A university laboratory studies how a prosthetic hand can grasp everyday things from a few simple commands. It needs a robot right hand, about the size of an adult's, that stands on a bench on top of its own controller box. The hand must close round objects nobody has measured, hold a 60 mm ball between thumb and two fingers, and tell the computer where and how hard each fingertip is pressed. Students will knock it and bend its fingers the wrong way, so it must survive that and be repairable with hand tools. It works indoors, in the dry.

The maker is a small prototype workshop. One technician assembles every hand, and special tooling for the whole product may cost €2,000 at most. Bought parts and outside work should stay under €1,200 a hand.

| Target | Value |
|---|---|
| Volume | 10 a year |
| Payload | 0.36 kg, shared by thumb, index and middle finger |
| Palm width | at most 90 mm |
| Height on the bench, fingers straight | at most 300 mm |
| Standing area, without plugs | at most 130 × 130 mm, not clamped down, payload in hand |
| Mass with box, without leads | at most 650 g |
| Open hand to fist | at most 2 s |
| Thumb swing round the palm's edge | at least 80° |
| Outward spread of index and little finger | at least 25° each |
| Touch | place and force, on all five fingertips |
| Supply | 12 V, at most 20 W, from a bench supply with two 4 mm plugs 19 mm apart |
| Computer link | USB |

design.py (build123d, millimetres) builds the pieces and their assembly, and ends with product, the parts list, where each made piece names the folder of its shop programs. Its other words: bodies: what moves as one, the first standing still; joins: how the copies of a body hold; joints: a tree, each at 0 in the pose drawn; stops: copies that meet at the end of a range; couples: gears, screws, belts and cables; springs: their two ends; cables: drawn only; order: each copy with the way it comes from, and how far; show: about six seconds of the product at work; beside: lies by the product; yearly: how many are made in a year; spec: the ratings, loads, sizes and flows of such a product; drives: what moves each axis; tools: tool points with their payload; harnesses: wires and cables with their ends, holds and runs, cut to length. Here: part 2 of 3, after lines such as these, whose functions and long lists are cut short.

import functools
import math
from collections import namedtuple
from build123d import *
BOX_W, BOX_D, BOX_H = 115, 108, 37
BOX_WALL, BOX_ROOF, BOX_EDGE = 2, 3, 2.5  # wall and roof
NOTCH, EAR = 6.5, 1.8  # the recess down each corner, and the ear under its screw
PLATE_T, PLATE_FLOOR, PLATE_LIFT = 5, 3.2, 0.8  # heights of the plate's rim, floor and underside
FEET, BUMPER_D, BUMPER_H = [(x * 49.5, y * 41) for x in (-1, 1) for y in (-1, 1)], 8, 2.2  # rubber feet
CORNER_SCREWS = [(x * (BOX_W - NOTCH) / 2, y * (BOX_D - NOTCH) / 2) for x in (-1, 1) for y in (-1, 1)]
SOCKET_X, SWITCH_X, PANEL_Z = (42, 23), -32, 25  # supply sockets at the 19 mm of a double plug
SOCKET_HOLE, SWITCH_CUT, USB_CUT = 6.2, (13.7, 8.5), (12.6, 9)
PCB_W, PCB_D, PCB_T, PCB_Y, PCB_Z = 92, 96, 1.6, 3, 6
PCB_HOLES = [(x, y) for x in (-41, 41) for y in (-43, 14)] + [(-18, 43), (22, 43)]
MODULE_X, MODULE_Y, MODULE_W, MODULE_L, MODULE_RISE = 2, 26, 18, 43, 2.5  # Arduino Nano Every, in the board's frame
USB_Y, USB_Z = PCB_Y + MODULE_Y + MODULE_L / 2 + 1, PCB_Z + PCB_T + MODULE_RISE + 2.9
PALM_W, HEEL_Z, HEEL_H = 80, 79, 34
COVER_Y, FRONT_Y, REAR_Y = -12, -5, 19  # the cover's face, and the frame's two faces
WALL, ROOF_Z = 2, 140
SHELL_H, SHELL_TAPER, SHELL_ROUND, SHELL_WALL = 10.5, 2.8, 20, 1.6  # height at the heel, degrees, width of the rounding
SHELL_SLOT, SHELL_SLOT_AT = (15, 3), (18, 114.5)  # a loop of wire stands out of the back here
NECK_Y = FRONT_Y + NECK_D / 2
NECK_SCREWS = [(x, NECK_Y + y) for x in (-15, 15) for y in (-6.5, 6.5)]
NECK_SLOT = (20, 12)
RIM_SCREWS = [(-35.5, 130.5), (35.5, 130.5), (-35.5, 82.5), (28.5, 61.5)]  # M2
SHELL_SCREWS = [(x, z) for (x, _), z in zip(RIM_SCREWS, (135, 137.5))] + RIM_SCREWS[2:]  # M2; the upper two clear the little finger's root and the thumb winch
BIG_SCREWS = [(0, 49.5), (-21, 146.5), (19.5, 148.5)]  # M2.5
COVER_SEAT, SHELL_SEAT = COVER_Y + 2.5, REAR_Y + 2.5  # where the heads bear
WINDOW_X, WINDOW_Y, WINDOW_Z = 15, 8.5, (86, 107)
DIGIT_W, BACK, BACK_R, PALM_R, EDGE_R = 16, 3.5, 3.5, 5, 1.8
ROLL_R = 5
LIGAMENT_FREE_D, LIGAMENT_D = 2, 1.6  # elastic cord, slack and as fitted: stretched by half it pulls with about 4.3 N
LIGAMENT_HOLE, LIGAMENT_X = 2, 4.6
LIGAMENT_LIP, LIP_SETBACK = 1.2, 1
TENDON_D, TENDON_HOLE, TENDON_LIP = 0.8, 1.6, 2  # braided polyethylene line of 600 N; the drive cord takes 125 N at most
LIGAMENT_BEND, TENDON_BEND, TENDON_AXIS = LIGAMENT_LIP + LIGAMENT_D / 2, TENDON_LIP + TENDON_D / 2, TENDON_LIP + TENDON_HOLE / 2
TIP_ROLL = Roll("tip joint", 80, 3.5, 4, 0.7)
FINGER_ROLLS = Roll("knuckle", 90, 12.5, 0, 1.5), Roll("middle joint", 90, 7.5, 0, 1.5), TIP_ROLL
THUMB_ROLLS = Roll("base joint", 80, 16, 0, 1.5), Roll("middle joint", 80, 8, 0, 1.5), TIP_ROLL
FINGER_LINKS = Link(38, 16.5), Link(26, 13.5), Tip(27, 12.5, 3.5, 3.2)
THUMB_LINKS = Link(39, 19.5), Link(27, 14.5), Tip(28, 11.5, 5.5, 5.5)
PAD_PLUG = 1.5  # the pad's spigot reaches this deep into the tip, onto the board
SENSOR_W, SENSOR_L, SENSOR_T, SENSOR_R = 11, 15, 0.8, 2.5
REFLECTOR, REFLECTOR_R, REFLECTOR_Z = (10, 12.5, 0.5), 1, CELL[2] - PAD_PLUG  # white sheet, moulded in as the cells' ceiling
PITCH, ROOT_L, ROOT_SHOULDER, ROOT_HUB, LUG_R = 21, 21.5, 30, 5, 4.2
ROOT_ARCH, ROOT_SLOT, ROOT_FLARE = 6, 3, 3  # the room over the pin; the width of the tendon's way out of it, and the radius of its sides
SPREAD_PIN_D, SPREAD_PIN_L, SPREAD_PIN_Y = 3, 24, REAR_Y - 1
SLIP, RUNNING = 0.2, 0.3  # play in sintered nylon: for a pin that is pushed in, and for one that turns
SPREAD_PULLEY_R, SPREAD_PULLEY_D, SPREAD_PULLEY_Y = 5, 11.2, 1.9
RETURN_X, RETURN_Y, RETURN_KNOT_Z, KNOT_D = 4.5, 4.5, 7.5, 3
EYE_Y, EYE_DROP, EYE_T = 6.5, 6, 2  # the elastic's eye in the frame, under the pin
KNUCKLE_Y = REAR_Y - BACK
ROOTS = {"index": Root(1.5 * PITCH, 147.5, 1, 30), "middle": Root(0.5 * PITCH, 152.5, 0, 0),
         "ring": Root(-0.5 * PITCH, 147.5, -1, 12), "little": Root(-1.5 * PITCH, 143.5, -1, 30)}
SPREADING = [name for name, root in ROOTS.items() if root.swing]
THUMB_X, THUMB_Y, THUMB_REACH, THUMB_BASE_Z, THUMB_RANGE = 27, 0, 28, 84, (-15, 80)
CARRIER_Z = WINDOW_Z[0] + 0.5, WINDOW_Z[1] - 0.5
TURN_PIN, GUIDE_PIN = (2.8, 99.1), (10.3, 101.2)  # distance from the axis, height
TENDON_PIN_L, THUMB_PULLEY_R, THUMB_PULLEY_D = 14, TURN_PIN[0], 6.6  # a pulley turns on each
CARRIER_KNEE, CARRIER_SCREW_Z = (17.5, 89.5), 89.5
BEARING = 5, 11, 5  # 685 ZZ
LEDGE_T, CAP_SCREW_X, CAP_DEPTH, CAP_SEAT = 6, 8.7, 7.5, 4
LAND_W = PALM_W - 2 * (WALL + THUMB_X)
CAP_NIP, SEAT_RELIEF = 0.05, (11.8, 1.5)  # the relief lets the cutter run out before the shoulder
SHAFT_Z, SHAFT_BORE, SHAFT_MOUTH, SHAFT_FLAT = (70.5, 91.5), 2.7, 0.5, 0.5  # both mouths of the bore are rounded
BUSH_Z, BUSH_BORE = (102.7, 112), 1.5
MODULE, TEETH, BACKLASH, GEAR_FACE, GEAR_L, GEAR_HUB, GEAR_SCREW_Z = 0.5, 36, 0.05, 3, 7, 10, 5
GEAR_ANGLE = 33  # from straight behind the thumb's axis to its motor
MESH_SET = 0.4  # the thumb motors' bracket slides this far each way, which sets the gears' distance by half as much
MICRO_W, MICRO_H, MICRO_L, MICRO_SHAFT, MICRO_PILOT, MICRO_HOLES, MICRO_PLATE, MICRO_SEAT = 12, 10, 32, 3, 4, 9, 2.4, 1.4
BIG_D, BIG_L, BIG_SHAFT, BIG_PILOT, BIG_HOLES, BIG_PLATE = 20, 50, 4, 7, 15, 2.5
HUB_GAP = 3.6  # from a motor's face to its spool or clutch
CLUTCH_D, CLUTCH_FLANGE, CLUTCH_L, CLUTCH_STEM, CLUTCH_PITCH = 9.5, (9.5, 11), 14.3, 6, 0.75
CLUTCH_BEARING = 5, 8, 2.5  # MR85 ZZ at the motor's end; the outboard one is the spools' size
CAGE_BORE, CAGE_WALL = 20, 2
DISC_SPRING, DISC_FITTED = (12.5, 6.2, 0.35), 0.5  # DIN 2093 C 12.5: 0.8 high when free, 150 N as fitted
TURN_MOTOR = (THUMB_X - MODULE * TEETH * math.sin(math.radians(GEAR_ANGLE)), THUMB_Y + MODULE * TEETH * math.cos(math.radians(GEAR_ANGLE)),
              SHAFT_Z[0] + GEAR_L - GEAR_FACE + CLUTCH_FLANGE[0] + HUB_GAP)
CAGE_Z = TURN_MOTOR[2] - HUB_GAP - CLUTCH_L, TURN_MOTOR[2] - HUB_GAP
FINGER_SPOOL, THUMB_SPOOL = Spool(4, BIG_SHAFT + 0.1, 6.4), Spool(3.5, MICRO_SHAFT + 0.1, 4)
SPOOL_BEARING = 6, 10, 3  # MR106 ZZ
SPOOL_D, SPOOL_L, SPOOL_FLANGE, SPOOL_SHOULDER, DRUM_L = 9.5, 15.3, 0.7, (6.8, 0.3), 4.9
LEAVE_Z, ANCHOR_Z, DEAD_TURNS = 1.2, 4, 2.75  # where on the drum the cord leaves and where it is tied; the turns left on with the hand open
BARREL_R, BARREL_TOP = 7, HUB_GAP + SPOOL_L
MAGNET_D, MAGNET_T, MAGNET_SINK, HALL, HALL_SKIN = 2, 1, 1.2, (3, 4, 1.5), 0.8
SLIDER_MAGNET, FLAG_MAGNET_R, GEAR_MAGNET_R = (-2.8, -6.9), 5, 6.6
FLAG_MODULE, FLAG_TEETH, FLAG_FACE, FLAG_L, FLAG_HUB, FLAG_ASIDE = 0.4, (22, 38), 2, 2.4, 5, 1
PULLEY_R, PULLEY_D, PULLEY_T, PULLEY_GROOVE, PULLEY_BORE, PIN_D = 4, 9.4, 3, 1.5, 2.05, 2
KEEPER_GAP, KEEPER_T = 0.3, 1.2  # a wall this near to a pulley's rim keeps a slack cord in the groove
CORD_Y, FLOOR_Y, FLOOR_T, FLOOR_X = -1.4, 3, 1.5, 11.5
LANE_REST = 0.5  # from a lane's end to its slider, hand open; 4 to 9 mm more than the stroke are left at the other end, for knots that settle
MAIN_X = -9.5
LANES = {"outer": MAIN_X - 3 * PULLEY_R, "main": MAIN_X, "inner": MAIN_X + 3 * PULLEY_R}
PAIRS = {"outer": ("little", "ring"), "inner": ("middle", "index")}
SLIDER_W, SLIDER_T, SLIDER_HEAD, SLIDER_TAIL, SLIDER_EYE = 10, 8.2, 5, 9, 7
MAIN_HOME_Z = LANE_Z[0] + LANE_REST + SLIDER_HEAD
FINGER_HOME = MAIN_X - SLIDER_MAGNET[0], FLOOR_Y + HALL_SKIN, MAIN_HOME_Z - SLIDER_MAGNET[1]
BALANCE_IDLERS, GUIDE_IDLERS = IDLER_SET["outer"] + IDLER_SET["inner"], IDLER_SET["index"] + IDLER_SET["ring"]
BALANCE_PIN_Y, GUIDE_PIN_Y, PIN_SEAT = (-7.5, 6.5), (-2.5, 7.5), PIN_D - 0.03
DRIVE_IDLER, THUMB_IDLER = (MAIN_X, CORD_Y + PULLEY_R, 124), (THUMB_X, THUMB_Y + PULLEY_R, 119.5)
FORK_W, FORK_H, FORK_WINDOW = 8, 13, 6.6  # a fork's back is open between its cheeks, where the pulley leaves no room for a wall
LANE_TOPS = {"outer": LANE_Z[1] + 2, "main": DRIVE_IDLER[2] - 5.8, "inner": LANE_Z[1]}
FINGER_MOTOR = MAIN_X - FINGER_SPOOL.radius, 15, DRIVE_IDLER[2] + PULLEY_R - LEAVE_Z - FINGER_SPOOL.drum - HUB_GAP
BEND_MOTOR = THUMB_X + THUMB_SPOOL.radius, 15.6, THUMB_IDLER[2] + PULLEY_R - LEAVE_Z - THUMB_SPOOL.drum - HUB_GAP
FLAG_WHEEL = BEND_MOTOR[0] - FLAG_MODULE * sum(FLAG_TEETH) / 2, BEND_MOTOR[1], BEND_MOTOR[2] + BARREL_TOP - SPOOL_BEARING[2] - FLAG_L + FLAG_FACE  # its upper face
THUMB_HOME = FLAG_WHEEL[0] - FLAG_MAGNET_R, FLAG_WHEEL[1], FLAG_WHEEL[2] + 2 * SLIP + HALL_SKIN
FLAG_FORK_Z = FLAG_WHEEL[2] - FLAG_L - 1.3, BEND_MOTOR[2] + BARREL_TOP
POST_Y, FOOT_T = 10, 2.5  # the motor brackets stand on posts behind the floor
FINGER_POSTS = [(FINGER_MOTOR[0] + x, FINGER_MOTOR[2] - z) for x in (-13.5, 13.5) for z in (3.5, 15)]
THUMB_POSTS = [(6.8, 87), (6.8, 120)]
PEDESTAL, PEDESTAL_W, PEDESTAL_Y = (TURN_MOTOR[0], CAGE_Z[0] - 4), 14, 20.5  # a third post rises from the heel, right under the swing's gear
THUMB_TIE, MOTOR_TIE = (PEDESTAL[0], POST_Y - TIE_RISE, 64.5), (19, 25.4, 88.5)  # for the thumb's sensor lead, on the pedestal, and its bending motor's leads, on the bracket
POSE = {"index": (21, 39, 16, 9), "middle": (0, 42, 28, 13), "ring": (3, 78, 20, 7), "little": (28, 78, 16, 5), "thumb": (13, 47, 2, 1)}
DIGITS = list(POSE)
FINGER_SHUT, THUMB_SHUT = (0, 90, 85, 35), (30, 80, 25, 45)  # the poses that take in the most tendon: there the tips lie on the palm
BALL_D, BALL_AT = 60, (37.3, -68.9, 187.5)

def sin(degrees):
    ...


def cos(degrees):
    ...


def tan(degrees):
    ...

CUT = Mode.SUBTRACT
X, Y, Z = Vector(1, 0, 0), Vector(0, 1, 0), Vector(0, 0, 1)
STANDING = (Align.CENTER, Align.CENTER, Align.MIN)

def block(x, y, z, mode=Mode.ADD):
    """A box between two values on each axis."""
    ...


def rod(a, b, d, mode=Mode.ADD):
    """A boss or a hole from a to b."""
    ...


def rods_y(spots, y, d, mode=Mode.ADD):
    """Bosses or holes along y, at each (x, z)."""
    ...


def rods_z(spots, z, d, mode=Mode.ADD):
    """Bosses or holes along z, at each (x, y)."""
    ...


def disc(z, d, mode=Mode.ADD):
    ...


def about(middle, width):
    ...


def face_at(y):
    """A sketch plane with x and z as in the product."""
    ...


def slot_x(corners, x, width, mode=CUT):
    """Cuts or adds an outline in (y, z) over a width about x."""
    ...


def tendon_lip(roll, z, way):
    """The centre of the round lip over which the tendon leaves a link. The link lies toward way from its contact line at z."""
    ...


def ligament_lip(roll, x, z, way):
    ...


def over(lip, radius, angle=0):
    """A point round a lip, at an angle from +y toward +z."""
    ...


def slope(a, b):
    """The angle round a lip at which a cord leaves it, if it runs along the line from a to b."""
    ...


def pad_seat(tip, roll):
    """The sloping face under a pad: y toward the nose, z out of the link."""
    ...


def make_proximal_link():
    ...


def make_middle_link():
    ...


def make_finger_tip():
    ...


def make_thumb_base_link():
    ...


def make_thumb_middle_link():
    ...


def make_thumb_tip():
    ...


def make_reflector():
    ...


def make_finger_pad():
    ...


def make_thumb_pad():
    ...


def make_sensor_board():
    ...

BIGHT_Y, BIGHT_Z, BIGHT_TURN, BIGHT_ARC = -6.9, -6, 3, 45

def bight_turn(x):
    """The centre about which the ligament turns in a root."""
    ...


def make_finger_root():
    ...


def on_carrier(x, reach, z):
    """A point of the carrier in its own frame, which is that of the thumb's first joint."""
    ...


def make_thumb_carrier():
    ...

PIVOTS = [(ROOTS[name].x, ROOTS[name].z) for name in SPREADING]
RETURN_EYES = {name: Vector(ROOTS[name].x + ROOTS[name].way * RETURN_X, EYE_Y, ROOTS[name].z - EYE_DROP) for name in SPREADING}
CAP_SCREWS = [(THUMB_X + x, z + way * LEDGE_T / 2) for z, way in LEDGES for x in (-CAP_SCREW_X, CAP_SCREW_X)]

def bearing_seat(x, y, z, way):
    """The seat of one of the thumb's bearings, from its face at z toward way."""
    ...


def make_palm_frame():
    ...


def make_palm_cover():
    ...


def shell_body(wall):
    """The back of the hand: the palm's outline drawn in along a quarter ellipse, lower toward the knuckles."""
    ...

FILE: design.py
def make_back_shell():
    with BuildPart() as room:
        add(shell_body(SHELL_WALL))
        rods_y(SHELL_SCREWS, (REAR_Y - 1, REAR_Y + 2 * SHELL_H), 7.2, CUT)
    with BuildPart() as piece:
        add(shell_body(0))
        add(room.part, mode=CUT)
        rods_y(SHELL_SCREWS, (REAR_Y - 1, SHELL_SEAT), 2.4, CUT)
        rods_y(SHELL_SCREWS, (SHELL_SEAT, REAR_Y + 2 * SHELL_H), 4.4, CUT)
        with BuildSketch(face_at(REAR_Y)):
            with Locations(SHELL_SLOT_AT):
                SlotOverall(*SHELL_SLOT, rotation=90)
        extrude(amount=-2 * SHELL_H, mode=CUT)
    return piece.part


# Box
def make_box():
    half = BOX_D / 2
    corners = [(x * BOX_W / 2, y * half) for x in (-1, 1) for y in (-1, 1)]
    with BuildPart() as piece:
        with BuildSketch(Plane.XY.offset(PLATE_T)):
            RectangleRounded(BOX_W, BOX_D, 3)
        extrude(amount=BOX_H - PLATE_T)
        fillet(piece.edges().group_by(Axis.Z)[-1], BOX_EDGE)
        with BuildSketch(Plane.XY.offset(PLATE_T + EAR)):
            with Locations(*corners):
                RectangleRounded(2 * NOTCH, 2 * NOTCH, 2.5)
        extrude(amount=BOX_H, mode=CUT)
        with BuildSketch(Plane.XY.offset(PLATE_T)):
            Rectangle(BOX_W - 2 * BOX_WALL, BOX_D - 2 * BOX_WALL)
            with Locations(*corners):
                RectangleRounded(2 * (NOTCH + BOX_WALL), 2 * (NOTCH + BOX_WALL), 2.5 + BOX_WALL, mode=CUT)
        extrude(amount=BOX_H - BOX_ROOF - PLATE_T, mode=CUT)
        for y in (-14, 14):  # ribs under the neck
            block(about(0, BOX_W - 2 * BOX_WALL), about(NECK_Y + y, 2), (BOX_H - BOX_ROOF - 2.5, BOX_H - BOX_ROOF))
        rods_z(CORNER_SCREWS, (PLATE_T, PLATE_T + EAR), 2.9, CUT)
        rods_z(NECK_SCREWS, (BOX_H - BOX_ROOF, BOX_H), 3.4, CUT)
        with BuildSketch(Plane.XY.offset(BOX_H)):
            with Locations((0, NECK_Y)):
                SlotOverall(*NECK_SLOT)
        extrude(amount=-BOX_ROOF, mode=CUT)
        rods_y([(x, PANEL_Z) for x in SOCKET_X], (half - BOX_WALL, half), SOCKET_HOLE, CUT)
        for x, z, (wide, high) in ((SWITCH_X, PANEL_Z, SWITCH_CUT), (MODULE_X, USB_Z, USB_CUT)):
            block(about(x, wide), (half - BOX_WALL, half), about(z, high), CUT)
    return piece.part


PCB_SCREWS = [(x, y + PCB_Y) for x, y in PCB_HOLES]


def make_bottom_plate():
    with BuildPart() as piece:
        with BuildSketch(Plane.XY.offset(PLATE_LIFT)):
            RectangleRounded(BOX_W, BOX_D, 3)
        extrude(amount=PLATE_T - PLATE_LIFT)
        chamfer(piece.edges().group_by(Axis.Z)[0] + piece.edges().group_by(Axis.Z)[-1], 0.5)
        with BuildSketch(Plane.XY.offset(PLATE_FLOOR)):
            RectangleRounded(BOX_W - 8, BOX_D - 8, 10)
        extrude(amount=PLATE_T, mode=CUT)
        for way in (-1, 1):  # lips that locate the box
            block((way * (BOX_W / 2 - 4), way * (BOX_W / 2 - BOX_WALL - 0.3)), about(0, 70), (PLATE_T, PLATE_T + 1.6))
        rods_z(PCB_SCREWS, (PLATE_FLOOR, PCB_Z), 7)
        rods_z(PCB_SCREWS + CORNER_SCREWS, (0, PCB_Z), 3.5, CUT)
        rods_z(FEET, (0, BUMPER_H), BUMPER_D + 0.6, CUT)
    return piece.part


def make_ball():
    """A foam volleyball: six fields of three strips each."""
    radius = BALL_D / 2
    with BuildPart() as piece:
        Sphere(radius, rotation=(20, 25, 10))
        for turn in (Rot(0, 0, 0), Rot(0, 90, 90), Rot(90, 0, 90)):
            for angle, arc in ((45, 66), (135, 66), (225, 66), (315, 66), (16, 84), (-16, 84), (164, 84), (196, 84)):
                with Locations(turn * Rot(0, angle, 0) * Rot(0, 0, -arc / 2)):
                    Torus(radius + 0.1, 0.6, major_angle=arc, align=None, mode=CUT)
    return piece.part


# Inside the palm
def make_slider():
    with BuildPart() as piece:
        with BuildSketch(face_at(0)):
            with Locations((0, (SLIDER_HEAD - SLIDER_TAIL) / 2)):
                RectangleRounded(SLIDER_W, SLIDER_HEAD + SLIDER_TAIL, 2)
            Circle((PIN_D + SLIP) / 2, mode=CUT)
            with Locations((0, -SLIDER_EYE)):
                Circle(TENDON_HOLE / 2, mode=CUT)
        extrude(amount=SLIDER_T / 2, both=True)
        block(about(0, SLIDER_W), about(0, PULLEY_T + 0.4), (-PULLEY_D / 2 - KEEPER_GAP, SLIDER_HEAD), CUT)
        for face in about(0, SLIDER_T):  # the cord's loop lies below the sliding faces
            block(about(0, TENDON_D + 0.6), about(face, 2.6), (-SLIDER_TAIL, -SLIDER_EYE), CUT)
        rods_y([SLIDER_MAGNET], (SLIDER_T / 2 - MAGNET_SINK, SLIDER_T), MAGNET_D + SLIP, CUT)  # only the main slider gets its magnet
    return piece.part


BREAK = 0.3  # chamfer on turned pieces


def pulley_of(radius, rim, bore=PULLEY_BORE):
    with BuildPart() as piece:
        Cylinder(rim / 2, PULLEY_T)
        with BuildSketch(Plane.XZ):
            with Locations((radius - TENDON_D / 2 + 2, 0)):
                SlotOverall(4, PULLEY_GROOVE)
        revolve(axis=Axis.Z, mode=CUT)
        Hole(bore / 2)
    return piece.part


def make_pulley():
    return pulley_of(PULLEY_R, PULLEY_D)


def make_thumb_pulley():
    return pulley_of(THUMB_PULLEY_R, THUMB_PULLEY_D)


SPREAD_PULLEY_BORE = SPREAD_PIN_D + PULLEY_BORE - PIN_D


def make_spread_pulley():
    return pulley_of(SPREAD_PULLEY_R, SPREAD_PULLEY_D, SPREAD_PULLEY_BORE)


ANCHOR_HOLE, SET_SCREW, SET_SCREW_L = 1.1, 2, 3
KNOT_BORE, KNOT_FLOOR = 4.2, 2.6  # the knot lies inside the drum, over the motor's shaft
SPOOL_JOURNAL = SPOOL_BEARING[0] + 0.005  # k5
MAGNET_HOLE = MAGNET_D + 0.1
HUB_PLAY, PILOT_PLAY = 0.02, 0.05  # in a hub's bore; reamed out of the hole that centres a winch's motor


def d_bore(d, length):
    """A broached bore for a shaft with a flat."""
    with BuildSketch() as section:
        Circle(d / 2)
        with Locations((0, d - SHAFT_FLAT)):
            Rectangle(d, d, mode=CUT)
    extrude(section.sketch, amount=length, mode=CUT)


def spool(size):
    core, (shoulder, step), ring = size.radius - TENDON_D / 2, SPOOL_SHOULDER, SPOOL_BEARING[2]
    drum = size.drum, size.drum + DRUM_L
    with BuildPart() as piece:
        disc((0, SPOOL_L), SPOOL_JOURNAL)
        chamfer(piece.edges().filter_by(GeomType.CIRCLE), BREAK)
        disc((ring, drum[1] + SPOOL_FLANGE + step), shoulder)
        disc((ring + step, drum[1] + SPOOL_FLANGE), SPOOL_D)
        disc(drum, SPOOL_D, CUT)
        disc(drum, 2 * core)
        d_bore(size.bore, SPOOL_L)
        disc((size.drum + KNOT_FLOOR, SPOOL_L), KNOT_BORE, CUT)
        rods_y([(0, size.drum + ANCHOR_Z)], (-core, 0), ANCHOR_HOLE, CUT)
    return piece.part


def make_finger_spool():
    return spool(FINGER_SPOOL)


def make_thumb_spool():
    return spool(THUMB_SPOOL)


GEAR_TIP, GEAR_BORE, CLUTCH_GEAR_BORE = MODULE * (TEETH + 2), BEARING[0] + HUB_PLAY, CLUTCH_STEM + 0.05
GEAR_MAGNET = GEAR_MAGNET_R * cos(THUMB_RANGE[0] - GEAR_ANGLE), GEAR_MAGNET_R * sin(THUMB_RANGE[0] - GEAR_ANGLE)


@functools.cache
def gear(module=MODULE, teeth=TEETH, face=GEAR_FACE):
    """Involute spur gear, pressure angle 20 degrees."""
    pitch = module * teeth / 2
    base, root, tip = pitch * cos(20), pitch - 1.25 * module, pitch + module

    def flank(tooth, side, radius):
        press = math.acos(min(base / radius, 1))
        half = (math.pi * module / 2 - BACKLASH) / (2 * pitch) + tan(20) - math.radians(20) - math.tan(press) + press
        angle = tooth * 360 / teeth + side * math.degrees(half)
        return radius * cos(angle), radius * sin(angle)

    with BuildPart() as piece:
        with BuildSketch():
            with BuildLine():
                for tooth in range(teeth):
                    for side in (-1, 1):
                        ThreePointArc(*[flank(tooth, side, radius) for radius in (root, pitch, tip)])
                    Line(flank(tooth, -1, tip), flank(tooth, 1, tip))
                    Line(flank(tooth, 1, root), flank(tooth + 1, -1, root))
            make_face()
        extrude(amount=face)
    return piece.part


def make_motor_gear():
    with BuildPart() as piece:
        add(gear())
        Hole(CLUTCH_GEAR_BORE / 2)
    return piece.part


def make_thumb_gear():
    with BuildPart() as piece:
        add(gear())
        disc((GEAR_FACE, GEAR_L), GEAR_HUB)
        chamfer(piece.edges().group_by(Axis.Z)[-1], BREAK)
        d_bore(GEAR_BORE, GEAR_L)
        rods_y([(0, GEAR_SCREW_Z)], (0, GEAR_HUB), SET_SCREW, CUT)
        rods_z([GEAR_MAGNET], (0, MAGNET_SINK), MAGNET_HOLE, CUT)
    return piece.part


FLAG_PINION_BORE = SPOOL_BEARING[0] - 0.01  # pressed on the spool's journal, under its upper bearing
CLUTCH_JOURNAL = CLUTCH_BEARING[0] - 0.005  # g5: it slides into its bearing as the nut goes on


def flag_gear(teeth, hub, bore):
    with BuildPart() as piece:
        add(gear(FLAG_MODULE, teeth, FLAG_FACE))
        disc((FLAG_FACE, FLAG_L), hub)
        Hole(bore / 2)
    return piece.part


def make_flag_pinion():
    return flag_gear(FLAG_TEETH[0], SPOOL_SHOULDER[0], FLAG_PINION_BORE)


def make_flag_wheel():
    with BuildPart() as piece:
        add(flag_gear(FLAG_TEETH[1], FLAG_HUB, PULLEY_BORE))
        rods_z([(FLAG_MAGNET_R, 0)], (0, MAGNET_SINK), MAGNET_HOLE, CUT)
    return piece.part


def make_clutch_hub():
    shoulder, step = SPOOL_SHOULDER
    with BuildPart() as piece:
        disc((CLUTCH_BEARING[2], CLUTCH_FLANGE[0]), CLUTCH_STEM)
        chamfer(piece.edges().group_by(Axis.Z)[0], BREAK)
        disc((0, CLUTCH_BEARING[2]), CLUTCH_JOURNAL)
        disc(CLUTCH_FLANGE, CLUTCH_D)
        disc((CLUTCH_FLANGE[1], CLUTCH_FLANGE[1] + step), shoulder)
        disc((CLUTCH_FLANGE[1], CLUTCH_L), SPOOL_JOURNAL)
        chamfer(piece.edges().group_by(Axis.Z)[0] + piece.edges().group_by(Axis.Z)[-1], BREAK)
        d_bore(MICRO_SHAFT + HUB_PLAY, CLUTCH_L)
    return piece.part


JOURNAL = BEARING[0] + 0.005  # k5
SHAFT_L, BUSH_L = SHAFT_Z[1] - SHAFT_Z[0], BUSH_Z[1] - BUSH_Z[0]
SHAFT_FLATS = [(0, GEAR_L), (CARRIER_Z[0] - 0.2 - SHAFT_Z[0], SHAFT_L)]


def journal(length, bore):
    with BuildPart() as piece:
        disc((0, length), JOURNAL)
        chamfer(piece.edges().filter_by(GeomType.CIRCLE), BREAK)
        Hole(bore / 2)
    return piece.part


def make_thumb_shaft():
    """Hollow: the thumb's sensor lead passes along the axis."""
    with BuildPart() as piece:
        add(journal(SHAFT_L, SHAFT_BORE))
        fillet(piece.edges().filter_by(GeomType.CIRCLE).group_by(SortBy.RADIUS)[0], SHAFT_MOUTH)
        for z in SHAFT_FLATS:
            block(about(0, JOURNAL), (JOURNAL / 2 - SHAFT_FLAT, JOURNAL), z, CUT)
    return piece.part


def make_tendon_bush():
    """The carrier's upper journal: the tendon passes along the axis, so its pull doesn't swing the thumb."""
    return journal(BUSH_L, BUSH_BORE)


def make_bearing_cap():
    with BuildPart() as piece:
        block(about(0, LAND_W - 2 * SLIP), (-CAP_SEAT, -CAP_NIP), (0, LEDGE_T))
        block(about(0, 2 * CAP_SCREW_X - 4.4), (-CAP_DEPTH, -CAP_NIP), (0, LEDGE_T))
        fillet(piece.edges().filter_by(Axis.Z).group_by(Axis.Y)[0], 3)
        bearing_seat(0, 0, 0, 1)
        rods_y([(-CAP_SCREW_X, LEDGE_T / 2), (CAP_SCREW_X, LEDGE_T / 2)], (-CAP_SEAT, 0), 2.4, CUT)
    return piece.part


def barrel(motor, size, idler, plate, holes, flute, wall):
    """Houses a spool and its bearings, and keeps a slack cord on the drum. The motor's screws go down two flutes."""
    x, y, z = motor
    foot, front = z + HUB_GAP, y - BARREL_R
    with BuildSketch(Plane.XY.offset(z)) as section:
        with Locations((x, y)):
            Rectangle(holes + flute + 2 * wall, 2 * BARREL_R)
        fillet(section.vertices().group_by(Axis.Y)[-1], BARREL_R - 0.5)
    extrude(section.sketch, amount=BARREL_TOP)
    block(about(x, 4 * BARREL_R), (front, POST_Y), (z, z + plate), CUT)
    rods_z([(x, y)], (foot, z + BARREL_TOP), SPOOL_BEARING[1], CUT)
    rods_z([(x, y)], (z + plate, foot), SPOOL_BEARING[1] - 1.4, CUT)
    with Locations((x, y, z + BARREL_TOP - BREAK)):
        Cone(SPOOL_BEARING[1] / 2 - 0.5, SPOOL_BEARING[1] / 2 + 0.5, 1, mode=CUT)
    rods_z([(side, y) for side in about(x, holes)], (z + plate, z + BARREL_TOP), flute, CUT)
    block(about((x + idler[0]) / 2, 5.6), (front, y), (foot + size.drum, foot + size.drum + DRUM_L), CUT)  # the cord's window
    rod(Vector(idler) - X * (PULLEY_T / 2 + 0.8), Vector(idler) + X * (PULLEY_T / 2 + 0.8), PULLEY_D + 2 * KEEPER_GAP, CUT)


def make_finger_motor_bracket():
    x, y, z = FINGER_MOTOR
    reach = FINGER_POSTS[-1][0] - x + 3
    with BuildPart() as piece:
        with BuildSketch(Plane.XY.offset(z)):
            Polygon((x - reach, POST_Y), (x + reach, POST_Y), (x + reach, POST_Y + FOOT_T), (x + 10, y + BARREL_R), (x - 10, y + BARREL_R), (x - reach, POST_Y + FOOT_T), align=None)
        extrude(amount=BIG_PLATE)
        low = FINGER_POSTS[-1][1] - 3
        block(about(x, 2 * reach), (POST_Y, POST_Y + FOOT_T), (low, z))
        block(about(x, BIG_D + 2.6), (POST_Y, y + 3), (low, z))  # cheeks round the gearbox
        rods_z([(x, y)], (low, z), BIG_D + 0.3, CUT)
        lug = DRIVE_IDLER[0] - FORK_W / 2 - 0.4
        block((lug - 2.5, lug), (DRIVE_IDLER[1] - PIN_D / 2, POST_Y), about(DRIVE_IDLER[2], 2.6))  # shuts the fork's pin in
        barrel(FINGER_MOTOR, FINGER_SPOOL, DRIVE_IDLER, BIG_PLATE, BIG_HOLES, 5.4, 1.2)
        rods_z([(x, y)], (z, z + BIG_PLATE), BIG_PILOT, CUT)
        rods_z([(side, y) for side in about(x, BIG_HOLES)], (z, z + BIG_PLATE), 2.9, CUT)
        rods_y(FINGER_POSTS, (POST_Y, POST_Y + FOOT_T), 2.4, CUT)
    return piece.part

def make_thumb_motor_bracket():
    """Carries the swing motor with its shaft down, over the cage of its gear, and the bending motor with its shaft up."""
    x, y, face = TURN_MOTOR
    web, between, back = x - MICRO_W / 2 - 0.3, BEND_MOTOR[0] - MICRO_W / 2 - 0.3, BEND_MOTOR[1] + MICRO_H / 2 + 0.3
    (low, deck), (roof, high), edge = CAGE_Z, FLAG_FORK_Z, THUMB_POSTS[0][0] - 3
    window = deck - CLUTCH_FLANGE[0] - 0.6, deck - CLUTCH_BEARING[2]
    with BuildPart() as cage:  # open toward the thumb's gear; gear, spring and nut go in there, and the hub passes up through them
        rods_z([(x, y)], CAGE_Z, CAGE_BORE + 2 * CAGE_WALL)
        block((edge, x), (POST_Y, y), CAGE_Z)
        block((0, PALM_W), (0, POST_Y), CAGE_Z, CUT)
        block((between, PALM_W), (0, back), (window[0], deck), CUT)
        block((between + 2, PALM_W), (0, back), CAGE_Z, CUT)
        rods_z([(x, y)], (low, window[0]), SPOOL_BEARING[1] + 5)
        rods_z([(x, y)], (window[1], deck), CLUTCH_BEARING[1] + 4)
        block(about(x, PEDESTAL_W), (PEDESTAL_Y, PEDESTAL_Y + FOOT_T), (PEDESTAL[1] - 4.5, low))
        for side in about(x, PEDESTAL_W - 4):
            slot_x([(PEDESTAL_Y + FOOT_T, PEDESTAL[1] - 4.5), (PEDESTAL_Y + FOOT_T, low), (y + CAGE_BORE / 2 - 0.5, low)], side, 4, Mode.ADD)
        rods_z([(x, y)], window, CAGE_BORE, CUT)
        block(about(x, CAGE_BORE), (0, y), window, CUT)
    with BuildPart() as piece:
        add(cage.part)
        block((edge, web), (POST_Y, POST_Y + FOOT_T), (deck, THUMB_POSTS[1][1] + 3))
        block((web - 1.6, web), (POST_Y, back), (deck, high))
        block((web - 1.6, between), (back, back + WALL), (deck, roof))
        block((web, BEND_MOTOR[0] + 3), (back, back + WALL), (BEND_MOTOR[2] - 12, BEND_MOTOR[2] + MICRO_PLATE))
        block((web, between), (POST_Y, back), (deck, face))
        block((web - 1.6, BEND_MOTOR[0] - 3), (POST_Y, back + WALL), FLAG_FORK_Z)
        block((web - 1.6, web), (POST_Y + FOOT_T, back), (face + MICRO_ENCODER - 4, roof - 2), CUT)  # the swing motor's leads pass with their plug on
        barrel(BEND_MOTOR, THUMB_SPOOL, THUMB_IDLER, MICRO_PLATE, MICRO_HOLES, 3.4, 0.8)
        rods_z([(x, y)], (low, window[0]), SPOOL_BEARING[1], CUT)
        rods_z([(x, y)], (window[1], deck), CLUTCH_BEARING[1], CUT)
        rods_z([(x, y)], (deck, face - MICRO_PLATE), CLUTCH_BEARING[1] - 1, CUT)
        for z, d in ((low, SPOOL_BEARING[1]), (window[1], CLUTCH_BEARING[1])):
            with Locations((x, y, z)):
                Cone(d / 2 + BREAK, d / 2 - BREAK, 2 * BREAK, align=STANDING, mode=CUT)
        for (u, v, z), way, reach in ((TURN_MOTOR, -1, face - low), (BEND_MOTOR, 1, HUB_GAP)):
            plate, screws = (z, z + way * MICRO_PLATE), [(side, v) for side in about(u, MICRO_HOLES)]
            rods_z([(u, v)], plate, MICRO_PILOT, CUT)
            rods_z(screws, plate, 1.9, CUT)
            rods_z(screws, (z + way * MICRO_SEAT, z + way * reach), 3.4, CUT)
        block(about(x, MICRO_SHAFT + SLIP), (0, y), (deck, face), CUT)  # the swing motor goes in sideways, and drops into its pilot hole

        # The flag wheel's fork, with the Hall switch's seat on top. The wheel goes in from behind, and then sideways into mesh.
        room, gap = FLAG_MODULE * (FLAG_TEETH[1] + 4), (FLAG_WHEEL[2] - FLAG_L, FLAG_WHEEL[2] + 2 * SLIP)
        rods_z([(FLAG_WHEEL[0] - aside, FLAG_WHEEL[1]) for aside in (0, FLAG_ASIDE)], gap, room, CUT)
        block((0, FLAG_WHEEL[0] + room / 2 - FLAG_ASIDE), (POST_Y + WALL, back + WALL), gap, CUT)
        rods_z([FLAG_WHEEL[:2]], FLAG_FORK_Z, PIN_SEAT, CUT)
        block((0, THUMB_HOME[0] + HALL[0] / 2), about(THUMB_HOME[1], HALL[1] + SLIP), (THUMB_HOME[2], high), CUT)

        u, v, z = MOTOR_TIE
        block(about(u, 6.4), (back + WALL, v + 0.7), (z - 2, z))
        block(about(u, 3.4), (back + WALL, v - 0.7), (z - 2, z), CUT)
        for spots, seat in ((THUMB_POSTS, POST_Y), ([PEDESTAL], PEDESTAL_Y)):
            with BuildSketch(face_at(seat)):
                with Locations(*spots):
                    SlotOverall(2 + 2 * MESH_SET, 2.3)
            extrude(amount=FOOT_T, dir=(0, 1, 0), mode=CUT)
    return piece.part


def make_controller_board():
    with BuildPart() as piece:
        with BuildSketch():
            RectangleRounded(PCB_W, PCB_D, 3)
            with Locations(*PCB_HOLES):
                Circle(2.7 / 2, mode=CUT)
        extrude(amount=PCB_T)
    return piece.part


# Bought parts, at catalogue sizes
CAP_HEADS = {1.6: (3, 1.5), 2: (3.8, 1.5), 2.5: (4.5, 2), 3: (5.5, 2.5)}  # ISO 4762: head, key


def hex_socket(z, key, depth):
    with BuildSketch(Plane.XY.offset(z)) as socket:
        RegularPolygon(key / 2, 6, major_radius=False)
    extrude(socket.sketch, amount=-depth, mode=CUT)


@functools.cache
def cap_screw(d, length):
    head, key = CAP_HEADS[d]
    with BuildPart() as screw:
        disc((-length, 0), d)
        disc((0, d), head)
        chamfer(screw.edges().group_by(Axis.Z)[0] + screw.edges().group_by(Axis.Z)[-1], d / 10)
        hex_socket(d, key, 0.55 * d)
    return screw.part


@functools.cache
def set_screw(d, length):
    with BuildPart() as screw:
        disc((-length, 0), d)
        chamfer(screw.edges().group_by(Axis.Z)[0], 0.12 * d)
        hex_socket(0, 0.45 * d, 1.2)
    return screw.part


@functools.cache
def sleeve(outer, bore, z):
    with BuildPart() as ring:
        disc(z, outer)
        disc(z, bore, CUT)
    return ring.part


def insert(d, length):
    return sleeve(d + 1, d, (-length, 0))


@functools.cache
def dowel(d, length):
    with BuildPart() as pin:
        disc((0, length), d)
        chamfer(pin.edges().filter_by(GeomType.CIRCLE), d / 10)
    return pin.part


def ligament_way(digit, k):
    """The corners of a ligament's way across a digit's k-th joint, from one rolling centre to the other, in the plane of its bend."""
    roll, bend = rolls_of(digit)[k], BENDS[digit][k]
    if k == 0 and digit in ROOTS:
        start = [over(bight_turn(0), BIGHT_TURN + LIGAMENT_D / 2 + 0.05, angle) for angle in (-60, -35, -10)]
    else:
        start = [Vector(0, roll.spring + 0.1, -ROLL_R)]
    half, lip = POSE[digit][k + 1] / 2, ligament_lip(roll, 0, 0, 1)
    corner = over(lip, LIGAMENT_BEND / cos(half / 2), -half / 2)
    base, link = [bend.ligament.inverse() * place for place in (bend.base, bend.link)]
    return [spot(base, p) for p in (*start, (0, corner.Y, -corner.Z))] + [spot(link, p) for p in (corner, (0, roll.spring, ROLL_R))]


@functools.cache
def ligament(digit, k):
    """The span of a digit's elastic cord across one joint, as stretched and bent."""
    with BuildPart() as piece:
        with BuildLine() as way:
            Polyline(*ligament_way(digit, k))
        with BuildSketch(Plane(way.line @ 0, z_dir=way.line % 0)):
            Circle(LIGAMENT_D / 2)
        sweep(transition=Transition.RIGHT)
    return piece.part


RETURN_D = 1.7  # the ligaments' cord, as stretched


def knotted_cord(points):
    with BuildPart() as piece:
        for a, b in zip(points, points[1:]):
            rod(a, b, RETURN_D)
        with Locations(*points[1:-1]):
            Sphere(RETURN_D / 2 + 0.05)
        with Locations(points[0], points[-1]):
            Sphere(KNOT_D / 2)
    return piece.part


def make_clutch_spring():
    outer, inner, thick = DISC_SPRING
    with BuildPart() as spring:
        with BuildSketch(Plane.XZ):
            Polygon((outer / 2, 0), (outer / 2, thick), (inner / 2, DISC_FITTED), (inner / 2, DISC_FITTED - thick), align=None)
        revolve(axis=Axis.Z)
    return spring.part


def make_clutch_nut():
    with BuildPart() as nut:
        with BuildSketch():
            RegularPolygon(5, 6, major_radius=False)
            Circle(CLUTCH_STEM / 2, mode=CUT)
        extrude(amount=3)
    return nut.part


def make_magnet():
    with BuildPart() as magnet:
        disc((0, MAGNET_T), MAGNET_D)
    return magnet.part


def make_home_switch():
    with BuildPart() as case:
        Box(*HALL, align=STANDING)
        chamfer(case.edges().group_by(Axis.Z)[-1].filter_by(Axis.X), 0.6)
    return case.part


def make_foot():
    with BuildPart() as foot:
        Cone(6.7 / 2, BUMPER_D / 2, BUMPER_H, align=(Align.CENTER, Align.CENTER, Align.MAX))
    return foot.part


MICRO_ENCODER, BIG_ENCODER = 26, 44  # from a motor's face to its encoder's board


def make_micro_motor():
    with BuildPart() as motor:
        block(about(0, MICRO_W), about(0, MICRO_H), (-9, 0))  # gearbox
        for side in (-1, 1):
            block(about(0, MICRO_W - 4), about(side * MICRO_H / 2, 2), (-8, -2), CUT)
        disc((0, 0.8), MICRO_PILOT)
        with BuildSketch(Plane.XY.offset(-9)):
            Circle(MICRO_W / 2)
            Rectangle(MICRO_W + 1, MICRO_H, mode=Mode.INTERSECT)
        extrude(amount=-15)
        disc((-MICRO_L, -24), 4)
        block(about(0, MICRO_W), about(0, MICRO_H), (-MICRO_ENCODER - 1, -MICRO_ENCODER))
        disc((-MICRO_L, 3 - MICRO_L), 7.6)  # the encoder's magnet
        disc((-4.5, 1), MICRO_SHAFT + 0.06, CUT)
        rods_z([(x, 0) for x in about(0, MICRO_HOLES)], (-2.2, 0), 1.6, CUT)
    return motor.part


def make_finger_motor():
    with BuildPart() as motor:
        disc((-18, 0), BIG_D)  # gearbox
        disc((0, 0.8), BIG_PILOT)
        with BuildSketch(Plane.XY.offset(-18)):
            Circle(BIG_D / 2)
            Rectangle(15.4, BIG_D + 1, mode=Mode.INTERSECT)
        extrude(amount=-25)
        disc((-BIG_L, -43), 6)
        disc((-BIG_ENCODER - 1, -BIG_ENCODER), BIG_D)
        disc((-BIG_L, 3 - BIG_L), 9.5)  # the encoder's magnet
        disc((-4.5, 1), BIG_SHAFT + 0.06, CUT)
        rods_z([(x, 0) for x in about(0, BIG_HOLES)], (-4.5, 0), 2.5, CUT)
    return motor.part


@functools.cache
def motor_shaft(d, length):
    with BuildPart() as shaft:
        disc((-4.45, length), d)
        chamfer(shaft.edges().group_by(Axis.Z)[-1], 0.2)
        block(about(0, d), (d / 2 - SHAFT_FLAT, d), (1, length), CUT)
    return shaft.part


def make_module():
    """Arduino Nano Every on its pin strips, with a micro-B socket."""
    top, end = MODULE_RISE + 1.6, MODULE_L / 2 + 1
    with BuildPart() as module:
        block(about(0, MODULE_W), about(0, MODULE_L), (MODULE_RISE, top))
        for x in about(0, 15.24):
            block(about(x, 2.5), about(0, 38.1), (0, MODULE_RISE))
        block(about(0, 7), about(-3, 7), (top, top + 1))
        block(about(0, 7.6), (end - 6, end), (top, top + 2.6))
        block(about(0, 6.85), (end - 5.2, end), about(top + 1.3, 1.8), CUT)
    return module.part


USB_GRIP, BANANA_GRIP = 24, 26


def make_usb_plug():
    with BuildPart() as plug:
        block(about(0, 10.6), (1.3, USB_GRIP - 8), about(0, 7))
        fillet(plug.edges().filter_by(Axis.Y), 2)
        rod((0, 2, 0), (0, USB_GRIP, 0), 5.4)
        block(about(0, 6.85), (-5.2, 1.3), about(0, 1.8))  # USB micro-B
    return plug.part


def make_supply_socket():
    with BuildPart() as socket:
        disc((0, 2), 9)
        chamfer(socket.edges().group_by(Axis.Z)[-1], 0.5)
        disc((-12, 0), 6)
        disc((-10, 2), 4, CUT)
        block(about(0, 2.5), about(0, 0.5), (-19, -12))
    return socket.part


def make_socket_nut():
    with BuildPart() as nut:
        with BuildSketch(Plane.XY.offset(-BOX_WALL)):
            RegularPolygon(4, 6, major_radius=False, rotation=30)
            Circle(3, mode=CUT)
        extrude(amount=-2)
    return nut.part


def make_supply_plug():
    with BuildPart() as plug:
        disc((2, BANANA_GRIP), 9.5)
        chamfer(plug.edges().group_by(Axis.Z)[-1], 2)
        disc((-9.5, 2), 4)
        chamfer(plug.edges().group_by(Axis.Z)[0], 0.8)
    return plug.part


def make_switch():
    """A snap-in rocker switch, without its rocker."""
    with BuildPart() as housing:
        block(about(0, 15), about(0, 10.5), (0, 1.5))
        block(about(0, 13.2), about(0, 8.2), (-10.5, 0))
        with BuildSketch(Plane.XZ):
            Polygon((6.5, -1.3), (6.5, -6.8), (7.3, -2.6), align=None)
            mirror(about=Plane.YZ)
        extrude(amount=1.9, both=True)
        block(about(0, 11.2), about(0, 6.8), (-4, 2), CUT)
        rods_y([(0, 0.75)], about(0, 7.7), 1.3, CUT)
        for x in (0, 5):
            block(about(x, 0.8), about(0, 2.8), (-16.5, -10.5))
    return housing.part


def make_rocker():
    with BuildPart() as rocker:
        with BuildSketch(Plane.XZ):
            Circle(5.2)
            Polygon((0, 1), (-5.2, 2), (-5.2, -2), (5.2, -2), (5.2, 2), align=None, mode=Mode.INTERSECT)
        extrude(amount=3.25, both=True)
        rods_y([(0, 0)], about(0, 7.6), 1.2)
    return rocker.part


FERRITE_D, FERRITE_L, FERRITE_AT = 13, 25, (110, 120, 6.5)


def make_ferrite():
    with BuildPart() as ferrite:
        Cylinder(FERRITE_D / 2, FERRITE_L)
        fillet(ferrite.edges().filter_by(GeomType.CIRCLE), 2)
        Hole(2)
    return ferrite.part


# Places
def rolls_of(digit):
    return THUMB_ROLLS if digit == "thumb" else FINGER_ROLLS


def links_of(digit):
    return THUMB_LINKS if digit == "thumb" else FINGER_LINKS


THUMB_AXIS = Pos(THUMB_X, THUMB_Y, 0) * Rot(0, 0, POSE["thumb"][0])
ROOT_AT = {name: Pos(root.x, 0, root.z) * Rot(0, root.way * POSE[name][0], 0) for name, root in ROOTS.items()}
BASE_AT = {name: place * Pos(0, KNUCKLE_Y, ROOT_L) for name, place in ROOT_AT.items()}
BASE_AT["thumb"] = THUMB_AXIS * Pos(0, -THUMB_REACH, THUMB_BASE_Z) * Rot(90, 0, 0) * Rot(0, 0, 180)
Bend = namedtuple("Bend", "near ligament far link base")


def ligament_arm(roll, angle):
    """How far the ligaments pass behind the rolling contact."""
    return LIGAMENT_BEND + (roll.spring - LIGAMENT_BEND) * cos(angle / 2) + (ROLL_R - LIP_SETBACK) * sin(angle / 2)


def chain(digit):
    """For each joint: the two rolling centres, the middle of its ligaments, the link beyond it, and the end of the one before."""
    place, bends = BASE_AT[digit], []
    for angle, roll, link in zip(POSE[digit][1:], rolls_of(digit), links_of(digit)):
        near = place * Pos(0, 0, -ROLL_R) * Rot(angle / 2, 0, 0)
        far = near * Pos(0, 0, 2 * ROLL_R) * Rot(angle / 2, 0, 0)
        bends.append(Bend(near, near * Pos(0, ligament_arm(roll, angle), ROLL_R), far, far * Pos(0, 0, -ROLL_R), place))
        place = bends[-1].link * Pos(0, 0, link.length)
    return bends


BENDS = {digit: chain(digit) for digit in DIGITS}
SPANS = {"Ligament": [("thumb", 2), ("thumb", 1)] + [(digit, 2) for digit in ROOTS], "Middle joint ligament": [(digit, 1) for digit in ROOTS],
         "Inner knuckle ligament": [("index", 0), ("middle", 0)], "Outer knuckle ligament": [("ring", 0), ("little", 0)], "Thumb base ligament": [("thumb", 0)]}
SPAN_AT = {name: [BENDS[digit][k].ligament * Pos(x, 0, 0) for digit, k in spans for x in (-LIGAMENT_X, LIGAMENT_X)] for name, spans in SPANS.items()}
PAD_AT = {digit: BENDS[digit][2].link * Location(pad_seat(links_of(digit)[2], rolls_of(digit)[2])) for digit in DIGITS}
SENSOR_AT = {digit: place * Pos(0, 0, -PAD_PLUG - SENSOR_T) for digit, place in PAD_AT.items()}
FORWARD, BACKWARD, DOWN, RIGHT = Rot(90, 0, 0), Rot(-90, 0, 0), Rot(0, 180, 0), Rot(0, 90, 0)


def crossing(roll, angle):
    """The tendon across a joint at that bend: how far it wraps the lip before and the lip beyond, and its length with these wraps."""
    before, beyond = [(Pos(0, 0, way * ROLL_R) * Rot(way * angle / 2, 0, 0) * Pos(tendon_lip(roll, -way * ROLL_R, way))).position for way in (-1, 1)]
    apart, side = (beyond - before).length, -1 if roll == TIP_ROLL else 1
    skew = math.asin(2 * TENDON_BEND / apart) if side < 0 else 0
    wraps = [angle / 2 + way * (slope(before, beyond) + math.degrees(skew)) for way in (1, -1)]
    return *wraps, apart * math.cos(skew) + TENDON_BEND * math.radians(wraps[0] + side * wraps[1])


def pull(digit, pose):
    """The tendon that a digit takes in, from straight and fully spread to that pose."""
    spread = SPREAD_PULLEY_R * math.radians(ROOTS[digit].swing - pose[0]) if digit in SPREADING else 0
    return spread + sum(crossing(roll, 0)[2] - crossing(roll, angle)[2] for roll, angle in zip(rolls_of(digit), pose[1:]))


FINGER_TRAVEL, THUMB_TRAVEL = sum(pull(digit, FINGER_SHUT) for digit in ROOTS) / len(ROOTS), pull("thumb", THUMB_SHUT)
# From the open hand, a pair's slider travels the mean of its two fingers' pull, and the main slider the mean of those two.
DRAWN = {lane: sum(pull(digit, POSE[digit]) for digit in pair) / 2 for lane, pair in PAIRS.items()}
DRAWN |= {"main": (DRAWN["inner"] + DRAWN["outer"]) / 2, "thumb": pull("thumb", POSE["thumb"])}
FINGER_WIND, THUMB_WIND = math.radians(FINGER_SPOOL.radius), math.radians(THUMB_SPOOL.radius)  # mm of cord a degree
FINGER_WOUND, THUMB_WOUND = DRAWN["main"] / FINGER_WIND, DRAWN["thumb"] / THUMB_WIND
SLIDER_AT = {lane: Pos(LANES[lane], CORD_Y, LANE_TOPS[lane] - LANE_REST - SLIDER_HEAD - DRAWN[lane]) for lane in PAIRS}
SLIDER_AT["main"] = Pos(MAIN_X, CORD_Y, MAIN_HOME_Z + DRAWN["main"]) * DOWN
FINGER_MOTOR_AT, BEND_MOTOR_AT, TURN_MOTOR_AT = Pos(FINGER_MOTOR), Pos(BEND_MOTOR), Pos(TURN_MOTOR) * DOWN
FINGER_SHAFT_AT, BEND_SHAFT_AT = FINGER_MOTOR_AT * Rot(0, 0, FINGER_WOUND), BEND_MOTOR_AT * Rot(0, 0, -THUMB_WOUND)
SPOOLS_AT = FINGER_SPOOL_AT, THUMB_SPOOL_AT = [place * Pos(0, 0, HUB_GAP) for place in (FINGER_SHAFT_AT, BEND_SHAFT_AT)]
SPOOL_BEARING_AT = [place * Pos(0, 0, z) for place in SPOOLS_AT for z in (0, SPOOL_L - SPOOL_BEARING[2])]
FLAG_RATIO = FLAG_TEETH[0] / FLAG_TEETH[1]
FLAG_PINION_AT = SPOOL_BEARING_AT[3] * Pos(0, 0, -FLAG_L) * Rot(0, 0, 180 / FLAG_TEETH[0])
FLAG_WHEEL_AT = Pos(FLAG_WHEEL) * Rot(0, 0, FLAG_RATIO * THUMB_WOUND) * DOWN
TURN_SHAFT_AT = Pos(TURN_MOTOR) * Rot(0, 0, 2 * GEAR_ANGLE + 180 / TEETH - POSE["thumb"][0]) * DOWN
CLUTCH_AT = TURN_SHAFT_AT * Pos(0, 0, HUB_GAP)
MOTOR_GEAR_AT = CLUTCH_AT * Pos(0, 0, CLUTCH_FLANGE[0]) * DOWN
OUTBOARD_AT = CLUTCH_AT * Pos(0, 0, CLUTCH_L - SPOOL_BEARING[2])
THUMB_SHAFT_AT = THUMB_AXIS * Pos(0, 0, SHAFT_Z[0]) * Rot(0, 0, -90)
THUMB_GEAR_AT = THUMB_SHAFT_AT * Pos(0, 0, GEAR_L) * DOWN
CARRIER_SCREW_AT = THUMB_AXIS * Pos(0, 0, CARRIER_SCREW_Z) * RIGHT
TENDON_PIN_AT = [BASE_AT["thumb"] * Pos(on_carrier(0, *pin)) * RIGHT for pin in (TURN_PIN, GUIDE_PIN)]
LEDGE_AT = [Pos(THUMB_X, THUMB_Y, WINDOW_Z[0]) * DOWN, Pos(THUMB_X, THUMB_Y, WINDOW_Z[1])]
HUB_SCREW_AT = THUMB_GEAR_AT * Pos(0, BEARING[0] / 2 - SHAFT_FLAT + SET_SCREW_L, GEAR_SCREW_Z) * BACKWARD
MAGNET_AT = [SLIDER_AT["main"] * Pos(SLIDER_MAGNET[0], SLIDER_T / 2 - MAGNET_SINK, SLIDER_MAGNET[1]) * BACKWARD,
             FLAG_WHEEL_AT * Pos(FLAG_MAGNET_R, 0, MAGNET_SINK) * DOWN, THUMB_GEAR_AT * Pos(*GEAR_MAGNET, MAGNET_SINK) * DOWN]
HALL_AT = [Pos(FINGER_HOME) * BACKWARD, Pos(THUMB_HOME) * Rot(0, 0, 180)]
HALL_AT.append(LEDGE_AT[0] * Pos(GEAR_MAGNET_R * sin(GEAR_ANGLE), GEAR_MAGNET_R * cos(GEAR_ANGLE), LEDGE_T))
SOCKET_AT = [Pos(x, BOX_D / 2, PANEL_Z) * BACKWARD for x in SOCKET_X]
SWITCH_AT = Pos(SWITCH_X, BOX_D / 2, PANEL_Z) * BACKWARD
POSTS = FINGER_POSTS + THUMB_POSTS


def spot(place, *point):
    return (place * Pos(*point)).position


def return_way(digit):
    """From the knot under the frame's eye to the knot in the root."""
    eye = [RETURN_EYES[digit] + Z * z for z in (-EYE_T - 1.2, 0.2)]
    return eye + [spot(ROOT_AT[digit], ROOTS[digit].way * RETURN_X, RETURN_Y, z) for z in (ROOT_ARCH - 0.2, RETURN_KNOT_Z + 1.2)]


def on_front(spots, y):
    return [Pos(x, y, z) * FORWARD for x, z in spots]


def on_back(spots, y):
    return [Pos(x, y, z) * BACKWARD for x, z in spots]


if __name__ == "__main__":
    root, proximal, middle, tip, finger_pad = make_finger_root(), make_proximal_link(), make_middle_link(), make_finger_tip(), make_finger_pad()
    sensor, slider, pulley, cap, micro = make_sensor_board(), make_slider(), make_pulley(), make_bearing_cap(), make_micro_motor()
    assembly = Compound(children=[
        make_palm_frame(),  # Palm frame-1
        make_palm_cover(),  # Palm cover-1
        make_back_shell(),  # Back shell-1
        make_box(),  # Box-1
        make_bottom_plate(),  # Bottom plate-1
        *[Pos(x, y, BUMPER_H) * make_foot() for x, y in FEET],  # Foot
        *[ROOT_AT[digit] * root for digit in SPREADING],  # Finger root
        *[place * dowel(SPREAD_PIN_D, SPREAD_PIN_L) for place in on_front(PIVOTS, SPREAD_PIN_Y)],  # Spread pin
        *[BENDS[digit][0].link * proximal for digit in ROOTS],  # Proximal link
        *[BENDS[digit][1].link * middle for digit in ROOTS],  # Middle link
        *[BENDS[digit][2].link * tip for digit in ROOTS],  # Finger tip
        *[PAD_AT[digit] * finger_pad for digit in ROOTS],  # Finger pad
        BASE_AT["thumb"] * make_thumb_carrier(),  # Thumb carrier-1
        BENDS["thumb"][0].link * make_thumb_base_link(),  # Thumb base link-1
        BENDS["thumb"][1].link * make_thumb_middle_link(),  # Thumb middle link-1
        BENDS["thumb"][2].link * make_thumb_tip(),  # Thumb tip-1
        PAD_AT["thumb"] * make_thumb_pad(),  # Thumb pad-1
        *[place * Pos(0, 0, REFLECTOR_Z) * make_reflector() for place in PAD_AT.values()],  # Reflector
        *[SENSOR_AT[digit] * sensor for digit in DIGITS],  # Sensor board
        *[place * ligament(*SPANS["Ligament"][0]) for place in SPAN_AT["Ligament"]],  # Ligament
        *[place * ligament(*SPANS["Middle joint ligament"][0]) for place in SPAN_AT["Middle joint ligament"]],  # Middle joint ligament
        *[place * ligament(*SPANS["Inner knuckle ligament"][0]) for place in SPAN_AT["Inner knuckle ligament"]],  # Inner knuckle ligament
        *[place * ligament(*SPANS["Outer knuckle ligament"][0]) for place in SPAN_AT["Outer knuckle ligament"]],  # Outer knuckle ligament
        *[place * ligament(*SPANS["Thumb base ligament"][0]) for place in SPAN_AT["Thumb base ligament"]],  # Thumb base ligament
        knotted_cord(return_way("index")),  # Index return cord-1
        knotted_cord(return_way("ring")),  # Ring return cord-1
        knotted_cord(return_way("little")),  # Little return cord-1
        THUMB_SHAFT_AT * make_thumb_shaft(),  # Thumb shaft-1
        THUMB_AXIS * Pos(0, 0, BUSH_Z[0]) * make_tendon_bush(),  # Tendon bush-1
        *[place * Pos(0, 0, -TENDON_PIN_L / 2) * dowel(PIN_D, TENDON_PIN_L) for place in TENDON_PIN_AT],  # Tendon pin
        *[place * make_thumb_pulley() for place in TENDON_PIN_AT],  # Thumb pulley
        *[place * sleeve(BEARING[1], 7, (0, BEARING[2])) for place in LEDGE_AT],  # Bearing outer ring
        *[place * sleeve(6.9, BEARING[0], (0, BEARING[2])) for place in LEDGE_AT],  # Bearing inner ring
        *[place * cap for place in LEDGE_AT],  # Bearing cap
        THUMB_GEAR_AT * make_thumb_gear(),  # Thumb gear-1
        MOTOR_GEAR_AT * make_motor_gear(),  # Motor gear-1
        CLUTCH_AT * make_clutch_hub(),  # Clutch hub-1
        MOTOR_GEAR_AT * Pos(0, 0, GEAR_FACE) * make_clutch_spring(),  # Clutch spring-1
        MOTOR_GEAR_AT * Pos(0, 0, GEAR_FACE + DISC_FITTED) * make_clutch_nut(),  # Clutch nut-1
        CLUTCH_AT * sleeve(CLUTCH_BEARING[1], 5.9, (0, CLUTCH_BEARING[2])),  # Inboard bearing outer ring-1
        CLUTCH_AT * sleeve(5.8, CLUTCH_BEARING[0], (0, CLUTCH_BEARING[2])),  # Inboard bearing inner ring-1
        OUTBOARD_AT * sleeve(SPOOL_BEARING[1], 7.1, (0, SPOOL_BEARING[2])),  # Outboard bearing outer ring-1
        OUTBOARD_AT * sleeve(7, SPOOL_BEARING[0], (0, SPOOL_BEARING[2])),  # Outboard bearing inner ring-1
        FINGER_MOTOR_AT * make_finger_motor(),  # Finger motor-1
        FINGER_SHAFT_AT * motor_shaft(BIG_SHAFT, 13),  # Finger motor shaft-1
        *[place * micro for place in (BEND_MOTOR_AT, TURN_MOTOR_AT)],  # Thumb motor
        *[place * motor_shaft(MICRO_SHAFT, 10) for place in (BEND_SHAFT_AT, TURN_SHAFT_AT)],  # Thumb motor shaft
        FINGER_SPOOL_AT * make_finger_spool(),  # Finger spool-1
        THUMB_SPOOL_AT * make_thumb_spool(),  # Thumb spool-1
        *[place * sleeve(SPOOL_BEARING[1], 7.1, (0, SPOOL_BEARING[2])) for place in SPOOL_BEARING_AT],  # Spool bearing outer ring
        *[place * sleeve(7, SPOOL_BEARING[0], (0, SPOOL_BEARING[2])) for place in SPOOL_BEARING_AT],  # Spool bearing inner ring
        FLAG_PINION_AT * make_flag_pinion(),  # Flag pinion-1
        FLAG_WHEEL_AT * make_flag_wheel(),  # Flag wheel-1
        Pos(*FLAG_WHEEL[:2], FLAG_FORK_Z[0]) * dowel(PIN_D, 8),  # Flag pin-1
        *[place * make_magnet() for place in MAGNET_AT],  # Magnet
        *[place * make_home_switch() for place in HALL_AT],  # Home switch
        make_finger_motor_bracket(),  # Finger motor bracket-1
        make_thumb_motor_bracket(),  # Thumb motor bracket-1
        *[place * slider for place in SLIDER_AT.values()],  # Slider
        *[place * FORWARD * Pos(0, 0, -4) * dowel(PIN_D, 8) for place in SLIDER_AT.values()],  # Slider pin
        *[place * FORWARD * pulley for place in SLIDER_AT.values()],  # Pulley
        *[Pos(idler[:3]) * FORWARD * pulley for idler in BALANCE_IDLERS + GUIDE_IDLERS],  # Pulley
        *[Pos(spot) * RIGHT * pulley for spot in (DRIVE_IDLER, THUMB_IDLER)],  # Pulley
        *[place * make_spread_pulley() for place in on_front(PIVOTS, SPREAD_PULLEY_Y)],  # Spread pulley
        *[Pos(idler.x, BALANCE_PIN_Y[1], idler.z) * FORWARD * dowel(PIN_D, BALANCE_PIN_Y[1] - BALANCE_PIN_Y[0]) for idler in BALANCE_IDLERS],  # Balance idler pin
        *[Pos(idler.x, GUIDE_PIN_Y[1], idler.z) * FORWARD * dowel(PIN_D, GUIDE_PIN_Y[1] - GUIDE_PIN_Y[0]) for idler in GUIDE_IDLERS],  # Idler pin
        *[Pos(spot) * RIGHT * Pos(0, 0, -FORK_W / 2) * dowel(PIN_D, FORK_W) for spot in (DRIVE_IDLER, THUMB_IDLER)],  # Fork pin
        Pos(0, PCB_Y, PCB_Z) * make_controller_board(),  # Controller board-1
        Pos(MODULE_X, PCB_Y + MODULE_Y, PCB_Z + PCB_T) * make_module(),  # Controller module-1
        Pos(MODULE_X, USB_Y, USB_Z) * make_usb_plug(),  # USB plug-1
        *[place * make_supply_socket() for place in SOCKET_AT],  # Supply socket
        *[place * make_socket_nut() for place in SOCKET_AT],  # Socket nut
        *[place * make_supply_plug() for place in SOCKET_AT],  # Supply plug
        SWITCH_AT * make_switch(),  # Motor switch-1
        SWITCH_AT * Pos(0, 0, 0.75) * Rot(0, 11, 0) * make_rocker(),  # Rocker-1
        Pos(FERRITE_AT) * RIGHT * make_ferrite(),  # Ferrite-1
        *[place * cap_screw(2, 8) for place in on_front(RIM_SCREWS, COVER_SEAT) + on_front(CAP_SCREWS, THUMB_Y - CAP_SEAT)],  # Screw M2x8
        *[place * cap_screw(2, 6) for place in on_back(SHELL_SCREWS, SHELL_SEAT) + on_back(POSTS, POST_Y + FOOT_T) + on_back([PEDESTAL], PEDESTAL_Y + FOOT_T)],  # Screw M2x6
        *[place * cap_screw(2.5, 8) for place in on_front(BIG_SCREWS, COVER_SEAT)],  # Screw M2.5x8

        *[Pos(x, y, PLATE_T + EAR) * cap_screw(2.5, 6) for x, y in CORNER_SCREWS],  # Screw M2.5x6
        *[Pos(x, y, PCB_Z + PCB_T) * cap_screw(2.5, 6) for x, y in PCB_SCREWS],  # Screw M2.5x6
        *[FINGER_MOTOR_AT * Pos(x, 0, BIG_PLATE) * cap_screw(2.5, 6) for x in about(0, BIG_HOLES)],  # Screw M2.5x6
        *[place * Pos(x, 0, MICRO_SEAT) * cap_screw(1.6, 3) for place in (BEND_MOTOR_AT, TURN_MOTOR_AT) for x in about(0, MICRO_HOLES)],  # Screw M1.6x3
        *[Pos(x, y, BOX_H - BOX_ROOF) * DOWN * cap_screw(3, 8) for x, y in NECK_SCREWS],  # Screw M3x8
        HUB_SCREW_AT * set_screw(SET_SCREW, SET_SCREW_L),  # Hub screw-1
        CARRIER_SCREW_AT * Pos(0, 0, DIGIT_W / 2) * set_screw(2.5, 6),  # Carrier screw-1
        *[place * insert(2, 4) for place in on_front(RIM_SCREWS, FRONT_Y) + on_front(CAP_SCREWS, THUMB_Y) + on_back(SHELL_SCREWS, REAR_Y) + on_back(POSTS, POST_Y)],  # Insert M2
        *[place * insert(2, 4) for place in on_back([PEDESTAL], PEDESTAL_Y)],  # Insert M2
        *[place * insert(2.5, 4) for place in on_front(BIG_SCREWS, FRONT_Y) + [CARRIER_SCREW_AT * Pos(0, 0, DIGIT_W / 2)]],  # Insert M2.5
        *[Pos(x, y, z) * insert(2.5, 4) for spots, z in ((CORNER_SCREWS, PLATE_T), (PCB_SCREWS, PCB_Z)) for x, y in spots],  # Insert M2.5
